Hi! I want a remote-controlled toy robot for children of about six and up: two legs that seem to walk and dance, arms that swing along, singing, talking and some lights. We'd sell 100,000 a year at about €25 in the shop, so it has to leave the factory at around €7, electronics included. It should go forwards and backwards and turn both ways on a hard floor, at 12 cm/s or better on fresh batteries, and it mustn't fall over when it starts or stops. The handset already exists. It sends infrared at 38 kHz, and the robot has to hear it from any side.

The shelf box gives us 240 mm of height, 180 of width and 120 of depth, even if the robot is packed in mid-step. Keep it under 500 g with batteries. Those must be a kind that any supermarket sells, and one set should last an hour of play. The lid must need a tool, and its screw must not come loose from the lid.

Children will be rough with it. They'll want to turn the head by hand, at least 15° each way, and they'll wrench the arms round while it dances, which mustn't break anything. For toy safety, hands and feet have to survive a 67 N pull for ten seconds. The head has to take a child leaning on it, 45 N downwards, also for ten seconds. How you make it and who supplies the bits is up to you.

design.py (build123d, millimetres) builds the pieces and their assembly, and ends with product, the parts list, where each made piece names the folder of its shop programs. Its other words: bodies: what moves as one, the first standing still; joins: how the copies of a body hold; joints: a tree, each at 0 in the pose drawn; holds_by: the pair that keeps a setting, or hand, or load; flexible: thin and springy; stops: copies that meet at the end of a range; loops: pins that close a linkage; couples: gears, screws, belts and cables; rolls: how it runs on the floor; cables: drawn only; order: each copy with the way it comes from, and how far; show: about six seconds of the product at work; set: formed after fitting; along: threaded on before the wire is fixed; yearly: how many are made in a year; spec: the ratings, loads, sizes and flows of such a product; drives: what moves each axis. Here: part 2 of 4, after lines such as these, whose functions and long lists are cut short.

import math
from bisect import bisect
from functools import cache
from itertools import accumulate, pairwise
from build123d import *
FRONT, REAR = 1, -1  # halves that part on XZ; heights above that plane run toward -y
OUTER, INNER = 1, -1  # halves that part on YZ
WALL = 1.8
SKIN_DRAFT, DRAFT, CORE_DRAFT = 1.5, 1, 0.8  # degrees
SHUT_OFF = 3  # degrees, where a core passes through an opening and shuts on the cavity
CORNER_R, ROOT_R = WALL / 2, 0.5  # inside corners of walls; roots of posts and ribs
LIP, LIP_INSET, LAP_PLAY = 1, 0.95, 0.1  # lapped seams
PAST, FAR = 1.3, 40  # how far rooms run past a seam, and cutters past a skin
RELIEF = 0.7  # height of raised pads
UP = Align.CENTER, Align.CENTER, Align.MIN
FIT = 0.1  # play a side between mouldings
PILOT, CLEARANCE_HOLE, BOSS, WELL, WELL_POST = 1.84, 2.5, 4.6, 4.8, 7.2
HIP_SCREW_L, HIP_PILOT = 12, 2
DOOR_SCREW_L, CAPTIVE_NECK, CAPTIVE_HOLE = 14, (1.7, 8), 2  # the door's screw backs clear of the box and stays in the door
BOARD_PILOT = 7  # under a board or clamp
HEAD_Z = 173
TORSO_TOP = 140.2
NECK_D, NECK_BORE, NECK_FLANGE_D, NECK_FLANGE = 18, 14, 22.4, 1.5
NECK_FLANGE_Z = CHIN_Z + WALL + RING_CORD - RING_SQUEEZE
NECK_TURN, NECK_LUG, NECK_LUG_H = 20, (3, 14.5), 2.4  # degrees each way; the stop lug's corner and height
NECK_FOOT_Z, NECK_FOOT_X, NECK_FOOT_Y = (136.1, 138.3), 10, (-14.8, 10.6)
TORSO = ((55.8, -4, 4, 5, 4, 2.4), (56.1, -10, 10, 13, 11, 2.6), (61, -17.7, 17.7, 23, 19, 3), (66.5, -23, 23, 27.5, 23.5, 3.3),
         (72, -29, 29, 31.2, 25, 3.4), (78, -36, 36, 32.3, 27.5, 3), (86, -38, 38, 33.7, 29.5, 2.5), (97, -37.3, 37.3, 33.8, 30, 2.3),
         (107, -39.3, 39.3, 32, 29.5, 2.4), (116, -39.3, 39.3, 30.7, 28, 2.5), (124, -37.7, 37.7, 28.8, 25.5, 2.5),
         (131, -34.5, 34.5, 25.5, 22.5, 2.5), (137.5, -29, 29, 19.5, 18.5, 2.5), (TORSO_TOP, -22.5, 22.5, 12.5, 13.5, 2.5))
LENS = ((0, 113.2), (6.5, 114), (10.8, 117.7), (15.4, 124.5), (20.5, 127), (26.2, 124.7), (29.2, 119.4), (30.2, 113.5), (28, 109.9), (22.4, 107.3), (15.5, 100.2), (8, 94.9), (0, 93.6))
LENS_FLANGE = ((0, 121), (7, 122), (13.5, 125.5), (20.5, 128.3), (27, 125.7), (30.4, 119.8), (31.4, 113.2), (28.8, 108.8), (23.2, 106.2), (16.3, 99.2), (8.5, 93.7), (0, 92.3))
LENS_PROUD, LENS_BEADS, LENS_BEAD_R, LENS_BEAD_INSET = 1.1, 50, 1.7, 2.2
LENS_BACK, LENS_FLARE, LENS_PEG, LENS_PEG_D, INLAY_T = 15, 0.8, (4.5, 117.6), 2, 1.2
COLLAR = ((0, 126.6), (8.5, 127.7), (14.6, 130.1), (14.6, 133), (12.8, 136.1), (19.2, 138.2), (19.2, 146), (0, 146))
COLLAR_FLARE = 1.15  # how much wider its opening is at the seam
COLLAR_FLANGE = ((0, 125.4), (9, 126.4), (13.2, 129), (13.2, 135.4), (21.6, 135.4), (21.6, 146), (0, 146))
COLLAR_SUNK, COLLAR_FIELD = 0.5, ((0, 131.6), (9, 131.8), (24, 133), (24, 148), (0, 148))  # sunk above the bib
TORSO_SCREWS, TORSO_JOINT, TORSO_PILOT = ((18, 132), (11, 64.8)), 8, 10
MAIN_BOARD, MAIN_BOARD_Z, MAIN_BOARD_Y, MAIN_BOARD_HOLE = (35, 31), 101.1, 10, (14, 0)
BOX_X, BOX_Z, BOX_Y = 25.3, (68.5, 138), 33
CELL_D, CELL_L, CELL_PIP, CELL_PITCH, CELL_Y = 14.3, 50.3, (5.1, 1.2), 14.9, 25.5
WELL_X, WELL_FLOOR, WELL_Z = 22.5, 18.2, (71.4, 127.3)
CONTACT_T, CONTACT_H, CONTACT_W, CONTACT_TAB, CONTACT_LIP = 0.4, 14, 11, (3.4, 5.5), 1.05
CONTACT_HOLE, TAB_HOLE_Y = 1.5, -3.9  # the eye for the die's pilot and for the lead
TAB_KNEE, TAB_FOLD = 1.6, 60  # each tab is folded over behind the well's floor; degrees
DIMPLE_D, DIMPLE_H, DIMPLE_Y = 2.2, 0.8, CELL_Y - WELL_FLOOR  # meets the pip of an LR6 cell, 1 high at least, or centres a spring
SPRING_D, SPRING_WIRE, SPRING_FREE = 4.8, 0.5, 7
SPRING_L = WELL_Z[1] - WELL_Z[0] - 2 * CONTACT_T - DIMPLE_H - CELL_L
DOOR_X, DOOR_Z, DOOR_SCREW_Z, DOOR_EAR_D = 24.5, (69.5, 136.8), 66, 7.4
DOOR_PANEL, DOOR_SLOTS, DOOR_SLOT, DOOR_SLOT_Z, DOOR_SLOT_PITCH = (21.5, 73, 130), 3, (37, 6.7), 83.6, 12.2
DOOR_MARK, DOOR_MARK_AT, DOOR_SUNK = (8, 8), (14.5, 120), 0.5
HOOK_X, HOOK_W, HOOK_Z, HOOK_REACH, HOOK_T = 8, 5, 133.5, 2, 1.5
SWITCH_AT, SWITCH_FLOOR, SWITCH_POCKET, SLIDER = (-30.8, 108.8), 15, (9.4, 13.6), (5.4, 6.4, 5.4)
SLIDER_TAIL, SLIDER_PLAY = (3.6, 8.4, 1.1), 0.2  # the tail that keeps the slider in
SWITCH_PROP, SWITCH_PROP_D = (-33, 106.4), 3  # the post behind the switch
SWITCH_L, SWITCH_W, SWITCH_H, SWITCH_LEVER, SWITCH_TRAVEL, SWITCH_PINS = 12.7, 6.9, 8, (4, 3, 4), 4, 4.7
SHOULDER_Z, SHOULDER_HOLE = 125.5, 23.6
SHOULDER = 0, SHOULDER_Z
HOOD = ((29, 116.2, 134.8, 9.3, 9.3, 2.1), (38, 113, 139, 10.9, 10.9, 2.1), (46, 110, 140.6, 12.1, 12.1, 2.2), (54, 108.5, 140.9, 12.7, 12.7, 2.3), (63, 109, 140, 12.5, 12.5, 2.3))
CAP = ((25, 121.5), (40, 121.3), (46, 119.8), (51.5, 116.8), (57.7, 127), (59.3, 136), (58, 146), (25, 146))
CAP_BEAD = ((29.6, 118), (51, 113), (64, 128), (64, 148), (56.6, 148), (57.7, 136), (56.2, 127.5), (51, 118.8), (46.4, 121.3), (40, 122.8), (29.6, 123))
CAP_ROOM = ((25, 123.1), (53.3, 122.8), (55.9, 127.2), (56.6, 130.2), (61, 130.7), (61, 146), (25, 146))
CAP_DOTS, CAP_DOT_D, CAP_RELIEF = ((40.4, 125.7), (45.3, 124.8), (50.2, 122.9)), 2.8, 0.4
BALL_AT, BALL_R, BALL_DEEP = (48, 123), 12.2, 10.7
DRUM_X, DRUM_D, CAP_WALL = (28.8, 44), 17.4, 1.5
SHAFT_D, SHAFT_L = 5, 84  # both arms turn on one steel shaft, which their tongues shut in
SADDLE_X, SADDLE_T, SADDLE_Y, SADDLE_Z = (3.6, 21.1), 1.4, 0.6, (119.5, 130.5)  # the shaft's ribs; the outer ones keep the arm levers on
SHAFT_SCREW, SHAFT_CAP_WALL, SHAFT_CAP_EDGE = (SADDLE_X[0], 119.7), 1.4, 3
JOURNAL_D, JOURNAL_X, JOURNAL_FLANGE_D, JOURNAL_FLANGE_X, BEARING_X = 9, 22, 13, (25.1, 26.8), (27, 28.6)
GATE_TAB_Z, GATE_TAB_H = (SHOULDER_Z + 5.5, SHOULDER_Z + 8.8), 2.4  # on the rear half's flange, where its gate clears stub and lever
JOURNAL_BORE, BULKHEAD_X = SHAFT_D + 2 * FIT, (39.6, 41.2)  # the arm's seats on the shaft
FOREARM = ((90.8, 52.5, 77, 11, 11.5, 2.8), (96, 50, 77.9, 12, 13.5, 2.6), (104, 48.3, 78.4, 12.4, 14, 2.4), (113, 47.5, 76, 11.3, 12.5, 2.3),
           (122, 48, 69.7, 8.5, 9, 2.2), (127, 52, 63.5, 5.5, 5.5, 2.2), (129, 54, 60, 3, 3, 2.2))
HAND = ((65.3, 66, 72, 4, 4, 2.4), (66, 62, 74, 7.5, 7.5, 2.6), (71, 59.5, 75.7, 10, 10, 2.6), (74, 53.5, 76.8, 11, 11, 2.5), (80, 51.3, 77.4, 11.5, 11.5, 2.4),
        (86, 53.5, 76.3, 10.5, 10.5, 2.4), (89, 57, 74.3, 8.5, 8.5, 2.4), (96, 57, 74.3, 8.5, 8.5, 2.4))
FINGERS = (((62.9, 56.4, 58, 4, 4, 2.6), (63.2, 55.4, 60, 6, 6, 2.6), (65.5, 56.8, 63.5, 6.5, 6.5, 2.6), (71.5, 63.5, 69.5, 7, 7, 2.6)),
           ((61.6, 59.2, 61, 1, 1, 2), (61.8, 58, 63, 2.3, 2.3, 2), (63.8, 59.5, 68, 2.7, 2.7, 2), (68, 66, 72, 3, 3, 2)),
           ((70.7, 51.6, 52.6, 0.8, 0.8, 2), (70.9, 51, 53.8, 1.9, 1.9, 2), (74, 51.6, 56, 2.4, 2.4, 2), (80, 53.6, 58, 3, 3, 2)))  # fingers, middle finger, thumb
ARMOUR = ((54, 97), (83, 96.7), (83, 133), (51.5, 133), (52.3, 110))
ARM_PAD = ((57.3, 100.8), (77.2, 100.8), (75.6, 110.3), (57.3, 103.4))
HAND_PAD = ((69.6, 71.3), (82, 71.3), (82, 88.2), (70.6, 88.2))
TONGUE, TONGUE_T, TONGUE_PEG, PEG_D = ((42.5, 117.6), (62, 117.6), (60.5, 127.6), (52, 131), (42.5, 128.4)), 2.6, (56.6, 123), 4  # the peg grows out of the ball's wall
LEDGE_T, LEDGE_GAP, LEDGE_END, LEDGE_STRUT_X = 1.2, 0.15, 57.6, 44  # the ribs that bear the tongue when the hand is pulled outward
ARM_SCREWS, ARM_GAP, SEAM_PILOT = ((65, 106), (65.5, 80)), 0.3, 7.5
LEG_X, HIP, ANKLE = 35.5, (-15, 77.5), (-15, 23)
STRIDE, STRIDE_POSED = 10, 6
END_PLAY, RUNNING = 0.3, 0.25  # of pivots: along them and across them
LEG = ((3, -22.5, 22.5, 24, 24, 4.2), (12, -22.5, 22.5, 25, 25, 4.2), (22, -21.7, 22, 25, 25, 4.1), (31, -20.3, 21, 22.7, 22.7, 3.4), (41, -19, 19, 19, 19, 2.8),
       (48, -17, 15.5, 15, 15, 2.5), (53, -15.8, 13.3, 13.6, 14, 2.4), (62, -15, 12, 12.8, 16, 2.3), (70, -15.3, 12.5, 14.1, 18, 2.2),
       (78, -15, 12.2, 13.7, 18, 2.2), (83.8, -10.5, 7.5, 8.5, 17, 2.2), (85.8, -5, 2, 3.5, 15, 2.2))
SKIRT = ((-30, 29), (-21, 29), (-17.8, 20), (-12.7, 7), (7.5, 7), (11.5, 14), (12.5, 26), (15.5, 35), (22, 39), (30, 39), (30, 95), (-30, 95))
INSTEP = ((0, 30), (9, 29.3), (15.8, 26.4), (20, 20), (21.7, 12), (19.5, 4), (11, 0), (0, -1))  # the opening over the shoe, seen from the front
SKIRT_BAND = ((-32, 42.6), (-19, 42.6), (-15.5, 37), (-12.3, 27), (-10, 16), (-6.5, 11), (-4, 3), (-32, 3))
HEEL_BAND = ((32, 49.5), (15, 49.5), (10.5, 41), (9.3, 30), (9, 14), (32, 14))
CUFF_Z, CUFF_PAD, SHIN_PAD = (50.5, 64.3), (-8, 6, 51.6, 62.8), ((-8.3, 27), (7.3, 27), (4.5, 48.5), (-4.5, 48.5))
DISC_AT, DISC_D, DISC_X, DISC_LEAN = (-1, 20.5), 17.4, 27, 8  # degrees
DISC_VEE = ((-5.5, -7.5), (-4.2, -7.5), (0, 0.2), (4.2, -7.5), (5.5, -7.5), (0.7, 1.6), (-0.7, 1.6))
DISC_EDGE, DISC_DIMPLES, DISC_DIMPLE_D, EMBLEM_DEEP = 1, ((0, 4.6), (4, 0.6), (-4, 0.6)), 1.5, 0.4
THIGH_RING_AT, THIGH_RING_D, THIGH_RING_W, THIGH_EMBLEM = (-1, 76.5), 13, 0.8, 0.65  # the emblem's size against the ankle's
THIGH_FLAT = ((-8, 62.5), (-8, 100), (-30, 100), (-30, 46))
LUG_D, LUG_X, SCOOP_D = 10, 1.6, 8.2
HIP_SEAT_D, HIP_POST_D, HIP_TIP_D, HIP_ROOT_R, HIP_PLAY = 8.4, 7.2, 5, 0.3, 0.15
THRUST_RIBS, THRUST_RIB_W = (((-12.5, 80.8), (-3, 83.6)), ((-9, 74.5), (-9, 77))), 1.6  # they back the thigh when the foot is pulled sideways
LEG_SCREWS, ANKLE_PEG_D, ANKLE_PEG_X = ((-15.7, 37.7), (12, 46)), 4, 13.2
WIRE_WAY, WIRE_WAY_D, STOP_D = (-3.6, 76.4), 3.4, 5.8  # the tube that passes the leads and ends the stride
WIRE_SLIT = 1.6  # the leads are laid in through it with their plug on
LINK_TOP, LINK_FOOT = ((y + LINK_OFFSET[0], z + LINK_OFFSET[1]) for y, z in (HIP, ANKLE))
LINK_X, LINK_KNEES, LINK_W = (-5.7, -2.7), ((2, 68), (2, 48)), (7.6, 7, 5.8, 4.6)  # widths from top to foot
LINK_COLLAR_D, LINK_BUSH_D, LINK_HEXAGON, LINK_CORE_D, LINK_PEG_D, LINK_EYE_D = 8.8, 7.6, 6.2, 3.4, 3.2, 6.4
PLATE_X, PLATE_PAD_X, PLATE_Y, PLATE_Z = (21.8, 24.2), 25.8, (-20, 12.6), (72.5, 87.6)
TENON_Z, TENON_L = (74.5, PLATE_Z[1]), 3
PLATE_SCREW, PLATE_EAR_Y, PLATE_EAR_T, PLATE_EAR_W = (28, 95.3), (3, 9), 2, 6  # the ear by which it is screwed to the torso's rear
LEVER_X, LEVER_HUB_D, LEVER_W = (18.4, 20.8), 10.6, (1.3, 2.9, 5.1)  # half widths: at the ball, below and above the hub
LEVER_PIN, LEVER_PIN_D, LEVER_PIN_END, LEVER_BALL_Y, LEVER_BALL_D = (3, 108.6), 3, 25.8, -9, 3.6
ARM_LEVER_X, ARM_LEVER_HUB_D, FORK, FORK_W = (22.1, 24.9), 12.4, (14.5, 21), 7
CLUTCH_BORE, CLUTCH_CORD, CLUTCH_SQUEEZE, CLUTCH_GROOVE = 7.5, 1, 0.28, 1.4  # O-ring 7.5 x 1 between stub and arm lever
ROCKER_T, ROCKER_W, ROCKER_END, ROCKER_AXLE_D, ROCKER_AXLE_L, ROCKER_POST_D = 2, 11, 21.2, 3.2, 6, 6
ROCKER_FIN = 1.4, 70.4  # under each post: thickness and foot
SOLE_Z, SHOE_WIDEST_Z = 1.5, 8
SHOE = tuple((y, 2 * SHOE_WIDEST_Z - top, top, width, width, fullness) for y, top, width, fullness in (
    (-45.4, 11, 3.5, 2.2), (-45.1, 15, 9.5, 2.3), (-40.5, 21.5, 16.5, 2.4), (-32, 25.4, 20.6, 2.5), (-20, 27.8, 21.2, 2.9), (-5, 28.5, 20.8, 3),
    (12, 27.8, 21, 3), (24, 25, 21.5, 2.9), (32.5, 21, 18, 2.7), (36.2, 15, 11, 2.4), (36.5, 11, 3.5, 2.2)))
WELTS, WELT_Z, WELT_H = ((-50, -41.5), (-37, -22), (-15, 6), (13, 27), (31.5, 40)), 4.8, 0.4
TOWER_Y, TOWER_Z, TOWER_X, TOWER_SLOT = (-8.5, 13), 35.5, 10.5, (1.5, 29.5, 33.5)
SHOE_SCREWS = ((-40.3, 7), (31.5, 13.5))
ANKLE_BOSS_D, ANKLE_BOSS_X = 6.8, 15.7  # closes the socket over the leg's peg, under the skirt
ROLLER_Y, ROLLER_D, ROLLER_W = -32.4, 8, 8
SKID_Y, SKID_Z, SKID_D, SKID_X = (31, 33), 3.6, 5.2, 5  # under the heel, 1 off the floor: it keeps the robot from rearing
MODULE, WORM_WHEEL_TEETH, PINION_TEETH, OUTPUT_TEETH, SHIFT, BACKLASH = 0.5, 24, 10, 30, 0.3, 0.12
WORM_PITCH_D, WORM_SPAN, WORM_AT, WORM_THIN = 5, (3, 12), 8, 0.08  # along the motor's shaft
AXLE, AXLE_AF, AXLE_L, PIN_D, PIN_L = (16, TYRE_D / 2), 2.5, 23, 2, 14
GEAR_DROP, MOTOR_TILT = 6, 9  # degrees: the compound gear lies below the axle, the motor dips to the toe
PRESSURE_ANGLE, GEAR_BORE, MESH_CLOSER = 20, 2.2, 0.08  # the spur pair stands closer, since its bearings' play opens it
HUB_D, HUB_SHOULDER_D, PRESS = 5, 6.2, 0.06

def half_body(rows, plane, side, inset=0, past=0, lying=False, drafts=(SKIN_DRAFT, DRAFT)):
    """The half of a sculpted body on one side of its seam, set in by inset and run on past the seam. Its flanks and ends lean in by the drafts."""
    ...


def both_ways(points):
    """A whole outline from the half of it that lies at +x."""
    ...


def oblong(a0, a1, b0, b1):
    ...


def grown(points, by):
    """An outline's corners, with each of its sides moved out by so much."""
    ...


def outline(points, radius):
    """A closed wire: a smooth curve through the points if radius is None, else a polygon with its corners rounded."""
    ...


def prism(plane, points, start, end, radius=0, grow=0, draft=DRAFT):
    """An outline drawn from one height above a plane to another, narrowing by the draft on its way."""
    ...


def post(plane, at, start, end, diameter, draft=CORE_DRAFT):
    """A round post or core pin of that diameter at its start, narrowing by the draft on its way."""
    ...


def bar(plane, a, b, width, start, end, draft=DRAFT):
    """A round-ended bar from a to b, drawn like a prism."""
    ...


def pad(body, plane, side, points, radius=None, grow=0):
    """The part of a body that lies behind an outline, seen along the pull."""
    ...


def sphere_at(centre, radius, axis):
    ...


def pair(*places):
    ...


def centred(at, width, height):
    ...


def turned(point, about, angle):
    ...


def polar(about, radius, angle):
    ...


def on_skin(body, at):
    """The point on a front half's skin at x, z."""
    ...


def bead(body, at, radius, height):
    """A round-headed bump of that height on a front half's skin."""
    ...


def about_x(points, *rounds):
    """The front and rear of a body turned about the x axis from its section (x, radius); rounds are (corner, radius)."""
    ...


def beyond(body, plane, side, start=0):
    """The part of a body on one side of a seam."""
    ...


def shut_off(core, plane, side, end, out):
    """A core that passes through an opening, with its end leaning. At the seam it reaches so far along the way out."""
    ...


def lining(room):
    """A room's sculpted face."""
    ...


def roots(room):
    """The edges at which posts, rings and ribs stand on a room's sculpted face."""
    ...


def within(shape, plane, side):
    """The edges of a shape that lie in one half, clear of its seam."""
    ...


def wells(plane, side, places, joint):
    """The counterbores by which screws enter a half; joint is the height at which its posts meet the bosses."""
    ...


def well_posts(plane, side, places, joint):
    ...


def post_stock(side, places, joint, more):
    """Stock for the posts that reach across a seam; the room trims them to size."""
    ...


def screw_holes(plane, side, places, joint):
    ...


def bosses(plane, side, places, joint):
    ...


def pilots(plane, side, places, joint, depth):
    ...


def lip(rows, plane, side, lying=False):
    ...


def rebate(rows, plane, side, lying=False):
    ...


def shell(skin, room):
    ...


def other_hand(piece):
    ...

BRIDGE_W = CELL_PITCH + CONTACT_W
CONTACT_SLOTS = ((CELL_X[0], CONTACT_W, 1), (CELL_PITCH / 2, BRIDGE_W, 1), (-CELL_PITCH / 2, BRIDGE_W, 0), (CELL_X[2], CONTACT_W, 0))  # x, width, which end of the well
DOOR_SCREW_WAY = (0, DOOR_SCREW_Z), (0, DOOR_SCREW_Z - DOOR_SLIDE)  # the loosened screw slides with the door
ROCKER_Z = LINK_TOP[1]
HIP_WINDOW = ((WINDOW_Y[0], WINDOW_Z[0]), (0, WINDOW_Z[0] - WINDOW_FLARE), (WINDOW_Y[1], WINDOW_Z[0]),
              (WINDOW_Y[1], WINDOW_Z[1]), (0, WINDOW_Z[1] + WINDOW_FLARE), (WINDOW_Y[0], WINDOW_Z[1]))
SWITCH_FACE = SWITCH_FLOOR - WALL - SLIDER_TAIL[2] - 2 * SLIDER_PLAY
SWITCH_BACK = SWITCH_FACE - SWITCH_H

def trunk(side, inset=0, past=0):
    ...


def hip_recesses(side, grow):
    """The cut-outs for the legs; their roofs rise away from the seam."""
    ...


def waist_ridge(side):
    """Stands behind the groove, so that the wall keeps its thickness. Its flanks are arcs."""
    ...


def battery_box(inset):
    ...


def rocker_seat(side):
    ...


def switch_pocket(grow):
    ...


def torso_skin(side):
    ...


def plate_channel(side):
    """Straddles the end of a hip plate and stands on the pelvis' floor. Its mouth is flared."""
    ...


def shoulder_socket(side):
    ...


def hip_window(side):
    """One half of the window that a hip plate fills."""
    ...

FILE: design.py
def shaft_saddles():
    """Ribs of the torso's rear, notched for the shoulder shaft."""
    ribs = [prism("XZ", oblong(way * x - SADDLE_T / 2, way * x + SADDLE_T / 2, *SADDLE_Z), -SADDLE_Y, -FAR, draft=-0.55) for x in SADDLE_X for way in (1, -1)]
    return [rib - post("YZ", SHOULDER, -FAR, FAR, SHAFT_D, 0) for rib in ribs]


@cache
def torso_room(side):
    channel, socket, window = plate_channel(side), shoulder_socket(side), hip_window(side)
    bearing = prism("XZ", oblong(*BEARING_X, SHOULDER_Z + (1.2 if side == FRONT else -9.6), TORSO_TOP), -side * (PAST + 1), side * FAR, draft=-0.55)
    bearing = beyond(bearing, "XZ", side, 0.05) - post("YZ", SHOULDER, 0, FAR, JOURNAL_D + RUNNING, 0)
    with BuildPart() as room:
        add(trunk(side, WALL, PAST))
        if side == REAR:
            add([battery_box(WALL), *post_stock(side, pair(*TORSO_SCREWS), TORSO_JOINT, 0.5)])
        else:
            add(post("XZ", SWITCH_PROP, -SWITCH_BACK - 0.4, side, SWITCH_PROP_D + 2, 0))
        add([waist_ridge(side), *hip_recesses(side, WALL)], mode=Mode.SUBTRACT)
        if side == FRONT:
            add(rebate(TORSO, "XZ", side))
        else:
            add([prism("XZ", oblong(-WELL_X, WELL_X, *WELL_Z), WALL - WELL_FLOOR, -FAR, 0, WALL, -CORE_DRAFT), switch_pocket(WALL)], mode=Mode.SUBTRACT)
        add([bearing, bearing.mirror(Plane.YZ), channel, channel.mirror(Plane.YZ)], mode=Mode.SUBTRACT)
        add([socket, socket.mirror(Plane.YZ), window, window.mirror(Plane.YZ)])
        if side == REAR:
            add(post("XZ", (0, ROCKER_Z), rocker_seat(side) + 0.5, side, ROCKER_POST_D + 2, 0))
        fin = prism("XZ", oblong(-ROCKER_FIN[0] / 2, ROCKER_FIN[0] / 2, ROCKER_FIN[1], ROCKER_Z), *((rocker_seat(side) + 1, FAR) if side == FRONT else (-0.1, -WELL_FLOOR)), draft=-0.55)
        add([post("XZ", (0, ROCKER_Z), rocker_seat(side) + (side == REAR), side * FAR, ROCKER_POST_D, -CORE_DRAFT), fin], mode=Mode.SUBTRACT)
        add(post("XZ", (0, ROCKER_Z), rocker_seat(side) - side * 0.3, (-WELL_FLOOR + WALL, FAR - 11)[side == FRONT], ROCKER_AXLE_D + 0.3, 0.6))
        add(post("XZ", (0, ROCKER_Z), rocker_seat(side) - side * 0.1, rocker_seat(side) + side * 0.9, ROCKER_AXLE_D + 1.3, 30))  # lead-in
        if side == FRONT:
            add([prism("XZ", both_ways(LENS), LENS_BACK, FAR - 2, None, LENS_FLARE, SHUT_OFF), prism("XZ", both_ways(COLLAR), -PAST - 0.2, FAR - 8, 1, COLLAR_FLARE, SHUT_OFF)])
            pegs = [post("XZ", at, -on_skin(trunk(side), at).Y - WALL - 2 * INLAY_T, FAR, LENS_PEG_D, -CORE_DRAFT) for at in pair(LENS_PEG)]
            add(bosses("XZ", side, pair(*TORSO_SCREWS), TORSO_JOINT) + pegs, mode=Mode.SUBTRACT)
            add(post("XZ", SWITCH_PROP, FIT - SWITCH_BACK, FAR, SWITCH_PROP_D, -CORE_DRAFT), mode=Mode.SUBTRACT)
            add(pilots("XZ", side, pair(*TORSO_SCREWS), TORSO_JOINT, TORSO_PILOT))
        else:
            neck = beyond(post("XY", (0, 0), NECK_FOOT_Z[0], HEAD_Z, NECK_D + 2 * FIT, 0), "XZ", side, -PAST - 0.1)
            add(shut_off(neck, "XZ", side, TORSO_TOP + 1, (0, 0, 1)))
            board_holes = pair((MAIN_BOARD_HOLE[0], MAIN_BOARD_Z + MAIN_BOARD_HOLE[1]))
            body = centred(SWITCH_AT, SWITCH_W - PRESS, SWITCH_L - PRESS)
            frame = prism("XZ", body, 3 - SWITCH_FACE, -FAR, 0, 1.2, -CORE_DRAFT)
            webs = [prism("XZ", oblong(x - 2.5, x + 2.5, z, TORSO_TOP), -0.1, -FAR, draft=-CORE_DRAFT) for x, z in pair(TORSO_SCREWS[0])]  # from the upper posts to the roof
            seats = (board_holes, -MAIN_BOARD_Y), (pair(SHAFT_SCREW), 0), (pair(PLATE_SCREW), -PLATE_EAR_Y[1])
            add([frame, *webs, *shaft_saddles(), *well_posts("XZ", side, pair(*TORSO_SCREWS), TORSO_JOINT + 1)], mode=Mode.SUBTRACT)
            add([boss for places, height in seats for boss in bosses("XZ", side, places, height)], mode=Mode.SUBTRACT)
            add([prism("XZ", body, 3.1 - SWITCH_FACE, -SWITCH_FACE, draft=0), prism("XZ", body, -1, 3 - SWITCH_FACE, 0, 0.4)])
            add([pilot for places, height in seats for pilot in pilots("XZ", side, places, height, BOARD_PILOT)])
            (x, z), half = SWITCH_AT, SLIDER_TAIL[0] / 2
            add(prism("XZ", centred(SWITCH_AT, SLIDER[0], SLIDER[1] + SWITCH_TRAVEL + 0.4), 0.3 - SWITCH_FACE, -SWITCH_FLOOR - 0.1, 0, SLIDER_PLAY + 0.05))
            add(prism("XZ", oblong(x - half, x + half, z, z + SLIDER_TAIL[1] + SWITCH_TRAVEL / 2 + 0.2), 3.2 - SWITCH_FACE, WALL - SWITCH_FLOOR, 0, SLIDER_PLAY + 0.1))  # the way of the slider's tail
            add([prism("XZ", oblong(x - HOOK_W / 2 - 0.2, x + HOOK_W / 2 + 0.2, HOOK_Z - HOOK_T - HOOK_REACH - 0.4, HOOK_Z + FIT), WALL + 0.3 - BOX_Y, -BOX_Y - 0.1, draft=0) for x in (HOOK_X, -HOOK_X)])
            add([prism("XZ", centred((x, WELL_Z[end] - (1 - 2 * end) * 0.05), CONTACT_TAB[0] + 0.6, 1.1), WALL + 0.3 - WELL_FLOOR, -WELL_FLOOR - 0.1, draft=0) for x, _, end in CONTACT_SLOTS])  # for the contacts' tabs
    return [room.part, *(screw_holes("XZ", side, pair(*TORSO_SCREWS), TORSO_JOINT) if side == REAR else [])]


def make_torso_front():
    return shell(torso_skin(FRONT), torso_room(FRONT))


def make_torso_rear():
    return shell(torso_skin(REAR), torso_room(REAR))


def inlay(inset, points, radius, start, grow, draft=DRAFT):
    return (trunk(FRONT, inset) & prism("XZ", both_ways(points), start, FAR, radius, grow, draft)).solid()


@cache
def chest_lens_skin():
    border = outline(grown(both_ways(LENS), -LENS_BEAD_INSET), None)
    face = trunk(FRONT, -LENS_PROUD)
    with BuildPart() as skin:
        add([inlay(-LENS_PROUD, LENS, None, LENS_BACK - 3, LENS_FLARE + 0.05, SHUT_OFF), inlay(WALL + FIT, LENS_FLANGE, None, LENS_BACK - 4, 0.3)])
        add([bead(face, tuple(border.position_at(k / LENS_BEADS))[:2], LENS_BEAD_R, 0.35) for k in range(LENS_BEADS)])
    return skin.part


@cache
def chest_lens_room():
    with BuildPart() as room:
        add([trunk(FRONT, WALL + FIT + INLAY_T, PAST), inlay(WALL - 0.3 - LENS_PROUD, LENS, None, LENS_BACK - 6, -1.3)])
        add([post("XZ", at, FAR / 2, -on_skin(trunk(FRONT), at).Y - 1, LENS_PEG_D + 0.4) for at in pair(LENS_PEG)])
    return room.part


def make_chest_lens():
    with BuildPart() as lens:
        add(chest_lens_skin())
        add(chest_lens_room(), mode=Mode.SUBTRACT)
    return lens.part


def neck_bore():
    return post("XY", (0, 0), NECK_FLANGE_Z + NECK_FLANGE + 1, NECK_FOOT_Z[0] - 3, NECK_BORE, DRAFT)


def make_collar():
    r, flange_r, root, top = NECK_D / 2, NECK_FLANGE_D / 2, sum(NECK_FOOT_Z) / 2, NECK_FLANGE_Z + NECK_FLANGE
    with BuildPart() as collar:
        add(inlay(0, COLLAR, 1, -PAST - 0.2, COLLAR_FLARE - FIT, SHUT_OFF))
        add(prism("XZ", both_ways(COLLAR_FIELD), -1, FAR, draft=-DRAFT) - trunk(FRONT, COLLAR_SUNK, PAST), mode=Mode.SUBTRACT)
        add(inlay(WALL + FIT, COLLAR_FLANGE, 1, -PAST - 0.2, 0))
        add(trunk(FRONT, WALL + FIT + INLAY_T, PAST), mode=Mode.SUBTRACT)
        split(bisect_by=Plane.XZ.offset(LIP + LAP_PLAY))
        with BuildSketch(Plane.XZ):  # the neck, with the flange that holds the head
            Polygon((0, root), (r, root), (r, NECK_FLANGE_Z - 0.05), (flange_r, NECK_FLANGE_Z + 0.05), (flange_r, top - 0.2), (0, top + 0.3), align=None)
        revolve(axis=Axis.Z)
        add(prism("XZ", oblong(-NECK_FOOT_X, NECK_FOOT_X, *NECK_FOOT_Z), -NECK_FOOT_Y[0], -NECK_FOOT_Y[1], draft=CORE_DRAFT))  # the foot, which the torso's rear holds down
        add(prism("XZ", centred((0, top - 0.1), 2 * NECK_LUG[0], NECK_LUG_H), -NECK_LUG[1], -r, draft=-CORE_DRAFT))
        add(neck_bore(), mode=Mode.SUBTRACT)
    return collar.part


def door_notches():
    return [prism("XZ", oblong(x - HOOK_W / 2 - 0.1, x + HOOK_W / 2 + 0.1, HOOK_Z, DOOR_Z[1] + 1), WALL - BOX_Y + FIT, -FAR, draft=-DRAFT) for x in (HOOK_X, -HOOK_X)]


def make_battery_door():
    face, panel = -BOX_Y - WALL, -BOX_Y - WALL - RELIEF
    with BuildPart() as door:
        add([prism("XZ", oblong(-DOOR_X, DOOR_X, *DOOR_Z), -BOX_Y, face, 2.8), bar("XZ", DOOR_SCREW_WAY[1], (0, DOOR_Z[0] + 2), DOOR_EAR_D, -BOX_Y, face, 5)])
        add(prism("XZ", oblong(-DOOR_PANEL[0], DOOR_PANEL[0], *DOOR_PANEL[1:]), face, panel, 3, draft=30))
        add([prism("XZ", centred((0, DOOR_SLOT_Z + k * DOOR_SLOT_PITCH), *DOOR_SLOT), panel, panel + DOOR_SUNK, 1.8, draft=30) for k in range(DOOR_SLOTS)], mode=Mode.SUBTRACT)
        add([prism("XZ", centred(at, *DOOR_MARK), panel, panel + DOOR_SUNK, 1, draft=30) for at in pair(DOOR_MARK_AT)], mode=Mode.SUBTRACT)
        add([*door_notches(), post("XZ", (0, DOOR_SCREW_Z), -BOX_Y, -FAR, CAPTIVE_HOLE, 0)], mode=Mode.SUBTRACT)
        under = BOX_Y - WALL - FIT
        with BuildSketch(Plane.YZ.offset(HOOK_X), Plane.YZ.offset(-HOOK_X)):  # hooks that slide up under the box's rim
            Polygon((BOX_Y, HOOK_Z), (BOX_Y, HOOK_Z - HOOK_T), (under - HOOK_T + 0.3, HOOK_Z - HOOK_T), (under - HOOK_T + 0.3, HOOK_Z + HOOK_REACH),
                    (under - 0.3, HOOK_Z + HOOK_REACH), (under, HOOK_Z + HOOK_REACH - 0.8), (under, HOOK_Z), align=None)
        extrude(amount=HOOK_W / 2, both=True)
    return door.part


def contact_outline(width):
    """A contact's blank, as x, y, corner radius: it stands on y = 0, and its tab points to -y."""
    x, t, r = width / 2, CONTACT_TAB[0] / 2, 0.5
    return [(x, 0, r), (x, CONTACT_H, 1), (-x, CONTACT_H, 1), (-x, 0, r), (-t, 0, 0.3), (-t, -CONTACT_TAB[1], 1), (t, -CONTACT_TAB[1], 1), (t, 0, 0.3)]


def dimples(width):
    return pair((CELL_PITCH / 2, DIMPLE_Y)) if width == BRIDGE_W else [(0, DIMPLE_Y)]


def contact_blank(width):
    """A contact as stamped, with its tab straight."""
    corners = contact_outline(width)
    with BuildPart() as plate:
        with BuildSketch():
            with BuildLine():
                FilletPolyline(*(c[:2] for c in corners), radius=[c[2] for c in corners], close=True)
            make_face()
            with Locations((0, TAB_HOLE_Y)):
                Circle(CONTACT_HOLE / 2, mode=Mode.SUBTRACT)
        extrude(amount=CONTACT_T)
        for level, mode in ((CONTACT_T, Mode.ADD), (0, Mode.SUBTRACT)):
            with Locations(*((*at, level) for at in dimples(width))):
                Cone(DIMPLE_D / 2 + DIMPLE_H, DIMPLE_D / 2, DIMPLE_H, align=UP, mode=mode)
    return plate.part


TAB_AXIS = Axis((0, -TAB_KNEE, 2 * CONTACT_T), (-1, 0, 0))
TAB_BEND = 1.5 * CONTACT_T * math.radians(TAB_FOLD)  # the length that the fold takes
TAB_PLACE = Pos(TAB_AXIS.position) * Rot(-TAB_FOLD, 0, 0) * Pos(-TAB_AXIS.position) * Pos(0, TAB_BEND, 0)


def contact(width):
    """A contact as fitted, with its tab folded over."""
    blank = contact_blank(width)
    with BuildPart() as plate:
        add(blank.split(Plane.XZ.offset(TAB_KNEE), Keep.BOTTOM))
        revolve(plate.faces().sort_by(Axis.Y)[0], TAB_AXIS, TAB_FOLD)
        add(TAB_PLACE * blank.split(Plane.XZ.offset(TAB_KNEE + TAB_BEND), Keep.TOP))
    return plate.part


def make_contact_bridge():
    return contact(BRIDGE_W)


def make_contact_terminal():
    return contact(CONTACT_W)


def make_contact_spring():
    with BuildPart() as spring:
        Cylinder(SPRING_D / 2, SPRING_L, align=UP)
        Hole(SPRING_D / 2 - SPRING_WIRE)
    return spring.part


def make_slider():
    with BuildPart() as slider:
        with BuildSketch():
            RectangleRounded(SLIDER[1], SLIDER[0], 0.8)
        extrude(amount=SLIDER[2], taper=DRAFT)
        with BuildSketch(Plane.XY.offset(SLIDER[2])):
            RectangleRounded(2.4, SLIDER[0] - 0.8, 0.6)
        extrude(amount=3.6, taper=3)
        with BuildSketch():
            RectangleRounded(SLIDER_TAIL[1], SLIDER_TAIL[0], 0.8, align=(Align.MIN, Align.CENTER))
        extrude(amount=SLIDER_TAIL[2])
        Box(SWITCH_LEVER[0] - PRESS, SWITCH_LEVER[1] - PRESS, SWITCH_LEVER[2] - SLIDER_PLAY, align=UP, mode=Mode.SUBTRACT)
    return slider.part


# ---------------------------------------------------------------- shoulder and arm
CLUTCH_X = sum(ARM_LEVER_X) / 2
STUB_END = JOURNAL_FLANGE_X[0] - 0.1


def hood(side, inset=0, past=0):
    return half_body(HOOD, "XZ", side, inset, past, True)


def shoulder_ball(side, inset=0, past=0):
    with BuildPart() as ball:
        with BuildSketch():
            Ellipse(BALL_R - inset, BALL_DEEP - inset)
            split(bisect_by=Plane.YZ)
        revolve(axis=Axis.Y)
    return beyond(ball.part.rotate(Axis.Y, 150).translate((BALL_AT[0], 0, BALL_AT[1])), "XZ", side, -past)


def on_shoulder_axis(section, side, past=0):
    return beyond(about_x(section).translate((0, 0, SHOULDER_Z)), "XZ", side, -past)

@cache
def shoulder_skin(side):
    r, flange, (a, b), (start, end) = JOURNAL_D / 2, JOURNAL_FLANGE_D / 2, JOURNAL_FLANGE_X, DRUM_X
    journal = ((a, 0), (a + 0.3, flange), (b - 0.1, flange), (b, r), (start, r), (start + 0.6, DRUM_D / 2), (end, DRUM_D / 2), (end, 0))
    root, near, far = JOURNAL_D / 2 + FIT - CLUTCH_CORD + CLUTCH_SQUEEZE, CLUTCH_X - CLUTCH_GROOVE / 2, CLUTCH_X + CLUTCH_GROOVE / 2
    groove = (near, r), (near + 0.05, root), (far - 0.05, root), (far, r)
    stub = about_x(((JOURNAL_X, 0), (JOURNAL_X + 0.2, r - 0.3), (JOURNAL_X + 0.5, r), *groove, (STUB_END, r), (STUB_END, 0))).translate((0, 0, SHOULDER_Z))
    relief = [prism("XZ", CAP_BEAD, -2 * side, FAR * side), *(post("XZ", at, 0, FAR * side, CAP_DOT_D + 0.4, DRAFT) for at in CAP_DOTS)]
    with BuildPart() as skin:
        add([hood(side), *(solid for tool in relief for solid in (hood(side, -CAP_RELIEF) & tool).solids())])
        add(prism("XZ", CAP, -2 * side, FAR * side, 1.5), mode=Mode.INTERSECT)
        add([shoulder_ball(side), on_shoulder_axis(journal, side)])
        if side == FRONT:  # the stub for the arm lever is whole
            add([stub, on_shoulder_axis(oblong(a - 0.5, a + 0.5, 0, r - 0.2), side)])
        else:
            add(prism("XZ", oblong(a + FIT, b - 2 * FIT, *GATE_TAB_Z), 0, side * GATE_TAB_H))
            add(wells("XZ", side, [BALL_AT], 0), mode=Mode.SUBTRACT)
    return skin.part


def shoulder_chambers(side):
    """The hollows of cap, ball and drum on both sides of the bulkhead, with their corners rounded."""
    drum, wall, corner = DRUM_D / 2 - CAP_WALL, DRUM_X[0] + CAP_WALL + 0.5, CAP_WALL / 2
    hollow = ((wall - 0.3, 0), (wall + 0.6, drum), (BULKHEAD_X[0] - 0.3, drum), (BULKHEAD_X[0] - 0.1, 0))
    hollow = about_x(hollow, (hollow[1], corner), (hollow[2], corner)).translate((0, *SHOULDER))
    bulkhead = prism("XZ", oblong(*BULKHEAD_X, BALL_AT[1] - BALL_R, HEAD_Z), -2 * side, FAR * side, draft=-CORE_DRAFT)
    inner, outer = ((hood(side, CAP_WALL, PAST) & prism("XZ", CAP_ROOM, -2 * side, FAR * side / 2, 1.2, FIT, SHUT_OFF)).solid() - bulkhead).solids().sort_by(Axis.X)
    ball = (shoulder_ball(side, CAP_WALL, PAST - 0.2) - bulkhead).solids().sort_by(Axis.X)[-1]
    rims = (inner, inner), (outer, lining(outer)), (ball, ball.faces().sort_by(Axis.X)[0])
    return [beyond(hollow, "XZ", side, 0.4 - PAST), *(chamber.fillet(corner, within(rim, "XZ", side)) for chamber, rim in rims)]


def tongue_ledge(side):
    """A rib across the ball under the arm's tongue, and its strut to the ball's floor."""
    top, half = TONGUE[0][1] - LEDGE_GAP, LEDGE_T / 2
    ribs = oblong(sum(BULKHEAD_X) / 2, LEDGE_END, top - LEDGE_T, top), oblong(LEDGE_STRUT_X - half, LEDGE_STRUT_X + half, BALL_AT[1] - BALL_R, top - half)
    return [prism("XZ", rib, FIT * side, BALL_DEEP * side, draft=-CORE_DRAFT) for rib in ribs]


@cache
def shoulder_room(side):
    r, (drum, inner, outer, ball) = JOURNAL_BORE / 2, shoulder_chambers(side)
    start, past = (STUB_END, 0) if side == FRONT else (STUB_END - 1, PAST - 0.6)
    seat = on_shoulder_axis(((start - 0.1, 0), (start, r), (BULKHEAD_X[1] + 0.6, r), (BULKHEAD_X[1] + 0.7, 0)), side, past)
    rib = post("XZ", BALL_AT, -2 * side, FAR * side, 2 * BALL_R - 0.3, -CORE_DRAFT) - post("XZ", BALL_AT, -3 * side, (FAR + 1) * side, 2 * (BALL_R - CAP_WALL) + 0.3)
    with BuildPart() as room:
        add(shut_off(outer, "XZ", side, CAP_ROOM[-2][0] - 1, (1, 0, 0)))
        add(rib & prism("XZ", oblong(BALL_AT[0], 2 * FAR, BALL_AT[1] + 3, HEAD_Z), -4 * side, (FAR + 2) * side, draft=-CORE_DRAFT), mode=Mode.SUBTRACT)
        add([ball, inner, drum, prism("XZ", TONGUE, -0.7 * side, (TONGUE_T + 0.05) * side, 1, 0.3, SHUT_OFF)])
        add(seat if side == FRONT else shut_off(seat, "XZ", side, 0.3 - STUB_END, (-1, 0, 0)))
        add([post("XZ", TONGUE_PEG, 0.1 * side, FAR * side, PEG_D, -CORE_DRAFT), *(bosses if side == FRONT else well_posts)("XZ", side, [BALL_AT], 0)], mode=Mode.SUBTRACT)
        add(tongue_ledge(side), mode=Mode.SUBTRACT)
        if side == FRONT:
            add(post("XZ", BALL_AT, -side * 0.2, side * SEAM_PILOT, HIP_PILOT, 0.5))  # glass-filled nylon, like the hip plate
    return [room.part, *(screw_holes("XZ", side, [BALL_AT], 0) if side == REAR else [])]


def stub_bore():
    """The way of the shaft through the stub, with its lead-in."""
    r = JOURNAL_BORE / 2
    return about_x(((-FAR, 0), (-FAR, r + 0.4), (JOURNAL_X + 0.1, r + 0.4), (JOURNAL_X + 0.5, r), (STUB_END + 0.05, r), (STUB_END + 0.05, 0))).translate((0, *SHOULDER))


@cache
def make_shoulder_front_left():
    return shell(shoulder_skin(FRONT), [*shoulder_room(FRONT), stub_bore()])


@cache
def make_shoulder_rear_left():
    return shell(shoulder_skin(REAR), shoulder_room(REAR))


def make_shoulder_front_right():
    return other_hand(make_shoulder_front_left())


def make_shoulder_rear_right():
    return other_hand(make_shoulder_rear_left())


def make_shoulder_shaft():
    with BuildPart() as shaft:
        Cylinder(SHAFT_D / 2, SHAFT_L)
    return shaft.part


def make_shaft_cap():
    """Holds the shaft down in its saddles, by two screws."""
    screw_y, hump, half = SHAFT_SCREW[1] - SHOULDER_Z, SHAFT_D / 2 + SHAFT_CAP_WALL, SHAFT_SCREW[0] + SHAFT_CAP_EDGE
    with BuildPart() as cap:
        with BuildSketch(Plane.YZ):
            Circle(hump)
            Polygon(*oblong(screw_y - SHAFT_CAP_EDGE, 0, 0, WALL), align=None)
            Circle(SHAFT_D / 2, mode=Mode.SUBTRACT)
        extrude(amount=half, both=True)
        add(prism("XY", oblong(-half, half, screw_y - SHAFT_CAP_EDGE, hump + 2), 0, SHAFT_D, 1.5), mode=Mode.INTERSECT)
        with Locations(*pair((SHAFT_SCREW[0], screw_y))):
            Hole(CLEARANCE_HOLE / 2)
    return cap.part


def round_ball(side, more):
    """What the arm leaves free round the shoulder's ball."""
    return post("XZ", BALL_AT, -2 * side, FAR * side, 2 * (BALL_R + ARM_GAP + more), -DRAFT)


@cache
def arm_skin(side):
    with BuildPart() as skin:
        add([half_body(rows, "XZ", side) for rows in (FOREARM, HAND, *FINGERS)])
        add([pad(half_body(FOREARM, "XZ", side, -RELIEF), "XZ", side, ARMOUR, 1.5), pad(half_body(HAND, "XZ", side, -RELIEF), "XZ", side, HAND_PAD, 3)])
        add(pad(half_body(FOREARM, "XZ", side, -2 * RELIEF), "XZ", side, ARM_PAD, 0.6))
        add(round_ball(side, 0), mode=Mode.SUBTRACT)
        add(prism("XZ", TONGUE, 0, TONGUE_T * side, 1))
        if side == REAR:
            add([lip(FOREARM, "XZ", side) - round_ball(side, LIP_INSET), lip(HAND, "XZ", side)])
            add(wells("XZ", side, ARM_SCREWS, 0), mode=Mode.SUBTRACT)
    return skin.part


@cache
def arm_room(side):
    with BuildPart() as room:
        add([half_body(FOREARM, "XZ", side, WALL, PAST) - round_ball(side, WALL), half_body(HAND, "XZ", side, WALL, PAST)])
        if side == FRONT:
            add([rebate(FOREARM, "XZ", side) - round_ball(side, LIP_INSET - LAP_PLAY), rebate(HAND, "XZ", side)])
        add((bosses if side == FRONT else well_posts)("XZ", side, ARM_SCREWS, 0), mode=Mode.SUBTRACT)
        if side == FRONT:
            add(pilots("XZ", side, ARM_SCREWS, 0, SEAM_PILOT))
    eyes = [post("XZ", at, -side, (TONGUE_T + 0.1) * side, d + 2 * FIT, 0) for at, d in ((BALL_AT, BOSS if side == FRONT else WELL_POST), (TONGUE_PEG, PEG_D))]
    return [room.part, *eyes, *(screw_holes("XZ", side, ARM_SCREWS, 0) if side == REAR else [])]


@cache
def make_arm_front_left():
    return shell(arm_skin(FRONT), arm_room(FRONT))


@cache
def make_arm_rear_left():
    return shell(arm_skin(REAR), arm_room(REAR))


def make_arm_front_right():
    return other_hand(make_arm_front_left())


def make_arm_rear_right():
    return other_hand(make_arm_rear_left())


def make_arm_lever():
    """A fork whose hub grips the stub's O-ring, and slips on it when the arm is forced."""
    slot, thickness = LEVER_PIN_D + RUNNING, ARM_LEVER_X[1] - ARM_LEVER_X[0]
    with BuildPart() as lever:
        with BuildSketch():
            Circle(ARM_LEVER_HUB_D / 2)
            RectangleRounded(FORK_W, FORK[1], 1, align=(Align.CENTER, Align.MAX))
            with Locations((0, -FORK[1])):
                SlotOverall(2 * (FORK[1] - FORK[0]), slot, rotation=90, mode=Mode.SUBTRACT)
            Circle(JOURNAL_D / 2 + FIT, mode=Mode.SUBTRACT)
        extrude(amount=thickness)
        chamfer([edge for edge in lever.edges().filter_by(GeomType.CIRCLE) if edge.is_closed], 0.4)
    return lever.part


# ---------------------------------------------------------------- leg and linkage
LEG_L = HIP[1] - ANKLE[1]
ANKLE_RISE = LEG_L * (1 - math.cos(math.radians(STRIDE_POSED)))
SHOE_ANKLE, SHOE_LINK = ((y, z + ANKLE_RISE) for y, z in (ANKLE, LINK_FOOT))
THIGH_X = THIGH_FLAT[0][0]
HIP_POST_END = LEG_X + LUG_X + HIP_PLAY


def shin(side, inset=0):
    return half_body(LEG, "YZ", side, inset)


def instep(side):
    """The core that leaves the opening over the shoe."""
    start, end = -ANKLE[0] - 4.5, FAR - 10
    core = beyond(prism("XZ", both_ways(INSTEP), start - 1, end + 1, None, draft=0), "YZ", side, -PAST - 0.1)
    for reach, out in ((end, (0, -1, 0)), (-start, (0, 1, 0)), (INSTEP[0][1] - FIT, (0, 0, 1)), (-INSTEP[-1][1] - FIT, (0, 0, -1))):
        core = shut_off(core, "YZ", side, reach, out)
    return core


def thigh_flat(grow):
    return prism("XZ", THIGH_FLAT, -FAR, FAR, 2 + grow, grow, 0)


def disc_face(side, sunk):
    """The ankle disc's face, which leans with the skirt."""
    normal = Vector(side * math.cos(math.radians(DISC_LEAN)), 0, math.sin(math.radians(DISC_LEAN)))
    return Plane((side * DISC_X, *DISC_AT), z_dir=normal).offset(-sunk)


def ankle_disc(side, inset):
    disc = post("YZ", DISC_AT, side * (FAR / 2 - inset), side * FAR, DISC_D - 2 * inset + 0.2, DRAFT).split(disc_face(side, inset), Keep.BOTTOM)
    return disc.fillet(CORNER_R if inset else DISC_EDGE, disc.faces().sort_by(Axis.X, reverse=side < 0)[-1].edges())


def emblem(at, size, side, start):
    """Cutters for the vee that ankle discs and thighs carry, and for the three dimples of the outer ones."""
    vee, dimples = ([(at[0] + size * y, at[1] + size * z) for y, z in points] for points in (DISC_VEE, DISC_DIMPLES if side == OUTER else ()))
    return [prism("YZ", vee, side * start, side * FAR, draft=-DRAFT, grow=-0.1), *(post("YZ", spot, side * start, side * FAR, size * DISC_DIMPLE_D, -DRAFT) for spot in dimples)]


def thigh_badge():
    start = FAR / 8
    ring = post("YZ", THIGH_RING_AT, start, FAR, THIGH_RING_D, -DRAFT) - post("YZ", THIGH_RING_AT, start - 1, FAR + 1, THIGH_RING_D - 2 * THIGH_RING_W, DRAFT)
    return [cutter - shin(OUTER, EMBLEM_DEEP) for cutter in (ring, *emblem(THIGH_RING_AT, THIGH_EMBLEM, OUTER, start))]


@cache
def leg_skin(side):
    with BuildPart() as skin:
        add([shin(side), *(pad(shin(side, -RELIEF), "YZ", side, band, radius) for band, radius in ((SKIRT_BAND, 1), (HEEL_BAND, 1), (oblong(-FAR, FAR, *CUFF_Z), 0)))])
        if side == OUTER:
            add([pad(shin(side, -2 * RELIEF), "YZ", side, oblong(*CUFF_PAD), 2), pad(shin(side, -RELIEF), "YZ", side, SHIN_PAD, 2)])
        else:
            add(lip(LEG, "YZ", side) - [post("YZ", HIP, -2, 2, SCOOP_D + 2 * WALL, 0), *(post("YZ", at, -2, 2, BOSS + 0.4, 0) for at in LEG_SCREWS)])
        add(prism("YZ", SKIRT, -2 * side, FAR * side, 2), mode=Mode.INTERSECT)
        add([ankle_disc(side, 0), post("YZ", HIP, 0, LUG_X if side == OUTER else THIGH_X - 1, LUG_D, 0.6)])
        add([cutter.split(disc_face(side, EMBLEM_DEEP), Keep.TOP) for cutter in emblem(DISC_AT, 1, side, FAR / 2)], mode=Mode.SUBTRACT)
        if side == OUTER:
            add([post("YZ", HIP, LUG_X, FAR, SCOOP_D, -DRAFT), *thigh_badge()], mode=Mode.SUBTRACT)
        else:
            window = bar("YZ", turned(LINK_TOP, HIP, STRIDE), turned(LINK_TOP, HIP, -STRIDE), LINK_COLLAR_D + 1.3, LIP + 0.1, -FAR, -DRAFT)
            add([thigh_flat(0), window, post("YZ", HIP, LIP + 0.1, THIGH_X - 1, HIP_POST_D + RUNNING - 0.2, -0.6), *wells("YZ", side, LEG_SCREWS, 0)], mode=Mode.SUBTRACT)
            add(post("YZ", HIP, THIGH_X - 0.1, THIGH_X + 0.6, HIP_POST_D + RUNNING + 2 * HIP_ROOT_R + 0.1, 45), mode=Mode.SUBTRACT)  # lead-in
    return skin.part


@cache
def leg_room(side):
    with BuildPart() as room:
        add(half_body(LEG, "YZ", side, WALL, PAST, drafts=(SHUT_OFF, SHUT_OFF)))  # it shuts on the cavity under the skirt
        if side == OUTER:
            add(rebate(LEG, "YZ", side))
        else:
            add(thigh_flat(WALL), mode=Mode.SUBTRACT)
            fillet(room.edges().filter_by_position(Axis.Z, CUFF_Z[0], HEAD_Z).filter_by_position(Axis.X, -FAR, THIGH_X + WALL + FIT), CORNER_R)  # round the thigh's flat
        add([ankle_disc(side, WALL), instep(side)])
        lug, peg = post("YZ", HIP, -2 * side, side * FAR, SCOOP_D + 2 * WALL - 0.4, -CORE_DRAFT), post("YZ", ANKLE, side * ANKLE_PEG_X, side * FAR, ANKLE_PEG_D, -0.6)
        add([lug, peg, *(bosses if side == OUTER else well_posts)("YZ", side, LEG_SCREWS, 0)], mode=Mode.SUBTRACT)
        if side == OUTER:
            add(prism("YZ", centred(LINK_KNEES[0], 1.2, 10), 0, FAR, draft=-CORE_DRAFT), mode=Mode.SUBTRACT)  # keeps the link in its bush
            add(pilots("YZ", side, LEG_SCREWS, 0, SEAM_PILOT))
        else:
            fillet(ShapeList(roots(room.part)).filter_by_position(Axis.Z, LEG_SCREWS[0][1] - WELL_POST, CUFF_Z[1]), ROOT_R)
            end = STRIDE - math.degrees(RUNNING / math.dist(HIP, WIRE_WAY))
            add(bar("YZ", turned(WIRE_WAY, HIP, end), turned(WIRE_WAY, HIP, -end), STOP_D + 2 * RUNNING + 0.04, THIGH_X + WALL + 0.3, THIGH_X - 0.1, 0))  # the ends of this slot stop the stride
    return [room.part, *([post("YZ", HIP, -0.1, LUG_X + 0.1, HIP_TIP_D + RUNNING, 0)] if side == OUTER else screw_holes("YZ", side, LEG_SCREWS, 0))]


@cache
def make_leg_outer_left():
    return shell(leg_skin(OUTER), leg_room(OUTER))


@cache
def make_leg_inner_left():
    return shell(leg_skin(INNER), leg_room(INNER))


def make_leg_outer_right():
    return other_hand(make_leg_outer_left())


def make_leg_inner_right():
    return other_hand(make_leg_inner_left())


def strokes(points, widths):
    """A flat bar through the points, so wide at each, and round at its ends and knees."""
    with BuildSketch() as shape:
        for (a, wa), (b, wb) in pairwise(zip(points, widths)):
            heading, lean = math.degrees(math.atan2(b[1] - a[1], b[0] - a[0])), math.degrees(math.acos((wa - wb) / 2 / math.dist(a, b)))
            with BuildLine():
                wide = ThreePointArc(*(polar(a, wa / 2, heading + turn) for turn in (lean, 180, -lean)))
                narrow = ThreePointArc(*(polar(b, wb / 2, heading + turn) for turn in (-lean, 0, lean)))
                Line(wide @ 1, narrow @ 0)
                Line(narrow @ 1, wide @ 0)
            make_face()
    return shape.sketch


def make_leg_link_left():
    collar_end, journal_end = PLATE_PAD_X + END_PLAY - LEG_X, PLATE_X[0] - END_PLAY - LEG_X
    with BuildPart() as link:
        with BuildSketch(Plane.YZ.offset(LINK_X[0])):
            add(strokes((LINK_TOP, *LINK_KNEES, LINK_FOOT), LINK_W))
            with Locations(LINK_TOP):
                Circle(LINK_COLLAR_D / 2)
            with Locations(LINK_FOOT):
                Circle(LINK_EYE_D / 2)
        extrude(amount=LINK_X[1] - LINK_X[0])
        add([post("YZ", LINK_FOOT, LINK_X[1], -END_PLAY, LINK_EYE_D, DRAFT), post("YZ", LINK_TOP, LINK_X[0], collar_end, LINK_COLLAR_D, DRAFT)])
        add([post("YZ", LINK_TOP, collar_end, journal_end, LINK_BUSH_D - RUNNING, 0.6), post("YZ", LINK_KNEES[0], LINK_X[1], -END_PLAY, LINK_PEG_D, DRAFT)])
        with BuildSketch(Plane.YZ.offset(journal_end)), Locations(LINK_TOP):  # the hexagon that carries the hip lever
            RegularPolygon(LINK_HEXAGON / 2, 6, major_radius=False)
        extrude(amount=LEVER_X[0] - LEG_X - journal_end)
        chamfer(link.edges().group_by(Axis.X)[0], 0.3)
        add([post("YZ", LINK_TOP, LINK_X[1], LEVER_X[0] - LEG_X + 1.2, LINK_CORE_D, DRAFT), post("YZ", LINK_FOOT, 0, LINK_X[0], GEAR_BORE, 0)], mode=Mode.SUBTRACT)
    return link.part


def make_leg_link_right():
    return other_hand(make_leg_link_left())


def make_hip_plate_left():
    seat, step = LEG_X + THIGH_X - HIP_PLAY, LEG_X - END_PLAY
    (x, z), (front, back), half = PLATE_SCREW, PLATE_EAR_Y, PLATE_EAR_W / 2
    with BuildPart() as plate:
        with BuildSketch(Plane.YZ.offset(PLATE_X[0])):
            with Locations((sum(PLATE_Y) / 2, sum(PLATE_Z) / 2)):
                RectangleRounded(PLATE_Y[1] - PLATE_Y[0], PLATE_Z[1] - PLATE_Z[0], 2.6)
            with Locations((sum(PLATE_Y) / 2, sum(TENON_Z) / 2)):
                RectangleRounded(PLATE_Y[1] - PLATE_Y[0] + 2 * TENON_L, TENON_Z[1] - TENON_Z[0], 1.5)
            add(Face(outline(grown(HIP_WINDOW, -2 * FIT), 2)))
            Polygon((front - 3, PLATE_Z[1]), (back, PLATE_Z[1]), (back, z + half), (front, z + half), align=None)
        extrude(amount=PLATE_X[1] - PLATE_X[0])
        add(prism("YZ", HIP_WINDOW, PLATE_X[1], PLATE_PAD_X, 2, -2 * FIT))  # fills the window in the pelvis
        add(prism("YZ", oblong(back - PLATE_EAR_T, back, z - half, z + half), PLATE_X[1], x + half, draft=0.5))
        add(bar("XZ", PLATE_SCREW, (x + 2 * half, z), CLEARANCE_HOLE, 0, -2 * back, 0), mode=Mode.SUBTRACT)  # the ear is forked, so that the mould needs no slide
        add([post("YZ", HIP, PLATE_PAD_X, seat, HIP_SEAT_D, DRAFT), post("YZ", HIP, seat, step, HIP_POST_D, 0.6), post("YZ", HIP, step, HIP_POST_END, HIP_TIP_D, 0.6)])
        rims = plate.edges().filter_by(GeomType.CIRCLE)
        fillet(rims.filter_by_position(Axis.X, seat - FIT, seat + FIT).sort_by(SortBy.RADIUS)[0], HIP_ROOT_R)
        chamfer(plate.faces().sort_by(Axis.X)[-1].edges(), 0.3)
        add([post("YZ", WIRE_WAY, PLATE_PAD_X, LEG_X + THIGH_X + WALL, STOP_D, 0.6), *(bar("YZ", *ends, THRUST_RIB_W, PLATE_PAD_X, seat) for ends in THRUST_RIBS)])
        add([post("YZ", LINK_TOP, PLATE_PAD_X, PLATE_X[0], LINK_BUSH_D, 0.6), post("YZ", WIRE_WAY, LEG_X, PLATE_X[0], WIRE_WAY_D + 0.2, 0.6)], mode=Mode.SUBTRACT)
        add(bar("YZ", WIRE_WAY, (WIRE_WAY[0], PLATE_Z[0] - 2), WIRE_SLIT, PLATE_X[0], LEG_X, -0.6), mode=Mode.SUBTRACT)
        add(post("YZ", HIP, HIP_POST_END, PLATE_X[0], HIP_PILOT, 0.5), mode=Mode.SUBTRACT)
    return plate.part


def make_hip_plate_right():
    return other_hand(make_hip_plate_left())


LEVER_MID_X = sum(LEVER_X) / 2


def make_hip_lever_left():
    ball, (narrow, below, above) = (LEVER_BALL_Y, ROCKER_Z), LEVER_W
    with BuildPart() as lever:
        with BuildSketch(Plane.YZ.offset(LEVER_X[0])):
            add(strokes((LEVER_PIN, LINK_TOP), [LEVER_PIN_D + 1.6] * 2))
            Polygon((ball[0] + 1, ROCKER_Z + narrow), (ball[0] + 1, ROCKER_Z - narrow), (LINK_TOP[0], ROCKER_Z - below), (LINK_TOP[0], ROCKER_Z + above), align=None)
            with Locations(LINK_TOP):
                Circle(LEVER_HUB_D / 2)
        extrude(amount=LEVER_X[1] - LEVER_X[0])
        add([post("YZ", LINK_TOP, LEVER_X[1], PLATE_X[0] - END_PLAY, LEVER_HUB_D - 0.6, 0), post("YZ", LEVER_PIN, LEVER_X[1], LEVER_PIN_END, LEVER_PIN_D, 0.5)])
        chamfer(lever.faces().sort_by(Axis.X)[-1].edges(), 0.3)
        add(sphere_at((LEVER_MID_X, *ball), LEVER_BALL_D / 2, (0, 1, 0)))
        with BuildSketch(Plane.YZ), Locations(LINK_TOP):
            RegularPolygon((LINK_HEXAGON - PRESS) / 2, 6, major_radius=False)
        extrude(amount=FAR, mode=Mode.SUBTRACT)
    return lever.part


def make_hip_lever_right():
    return other_hand(make_hip_lever_left())


def make_rocker():
    """A see-saw between the two hip levers: as one leg goes forward the other goes back."""
    with BuildPart() as rocker:
        with BuildSketch():
            RectangleRounded(2 * ROCKER_END, ROCKER_W, 2)
            with Locations(*pair((ROCKER_END, 0))):
                SlotOverall(2 * (ROCKER_END - LEVER_MID_X + LEVER_BALL_D / 2 + 0.6), LEVER_BALL_D + RUNNING, mode=Mode.SUBTRACT)
        extrude(amount=ROCKER_T / 2, both=True)
        add([post("XY", (0, 0), 0, way * (ROCKER_T / 2 + ROCKER_AXLE_L), ROCKER_AXLE_D, 0.6) for way in (1, -1)])
        chamfer(rocker.edges().group_by(Axis.Z)[0] + rocker.edges().group_by(Axis.Z)[-1], 0.3)
    return rocker.part


# ---------------------------------------------------------------- shoe
GEAR_AT = polar(AXLE, MODULE * (PINION_TEETH + OUTPUT_TEETH) / 2 - MESH_CLOSER, 180 + GEAR_DROP)
WORM_DISTANCE = (MODULE * WORM_WHEEL_TEETH + WORM_PITCH_D) / 2
ROLLER_AT = ROLLER_Y, ROLLER_D / 2


def along_motor(along, above=0):
    """y and z of a place so far along the motor's shaft from the can's face, and so far above the shaft."""
    return turned((GEAR_AT[0] + along - WORM_AT, GEAR_AT[1] + WORM_DISTANCE + above), GEAR_AT, MOTOR_TILT)


def last(side, inset=0, past=0):
    return half_body(SHOE, "YZ", side, inset, past, True)


def below_sole(side, rise):
    return prism("YZ", oblong(-2 * FAR, 2 * FAR, -FAR, SOLE_Z + rise), -2 * side, FAR * side, draft=-DRAFT)


@cache
def shoe_skin(side):
    with BuildPart() as skin:
        add([last(side), prism("YZ", oblong(*TOWER_Y, FAR / 2, TOWER_Z), 0, side * TOWER_X, 2)])
        add([pad(last(side, -WELT_H), "YZ", side, oblong(*span, 0, WELT_Z), 0) for span in WELTS])
        add(post("YZ", SHOE_ANKLE, side * ANKLE_BOSS_X, side * ANKLE_BOSS_X / 2, ANKLE_BOSS_D, -DRAFT))
        if side == INNER:
            add(lip(SHOE, "YZ", side, True) - below_sole(side, WALL + LAP_PLAY))
            add(wells("YZ", side, SHOE_SCREWS, 0), mode=Mode.SUBTRACT)
        add([below_sole(side, 0), post("YZ", SHOE_ANKLE, side * (ANKLE_PEG_X - END_PLAY), side * FAR, ANKLE_PEG_D + RUNNING, -0.6)], mode=Mode.SUBTRACT)
        add(bar("YZ", *((y, SKID_Z) for y in SKID_Y), SKID_D, 0, side * SKID_X))
    return skin.part
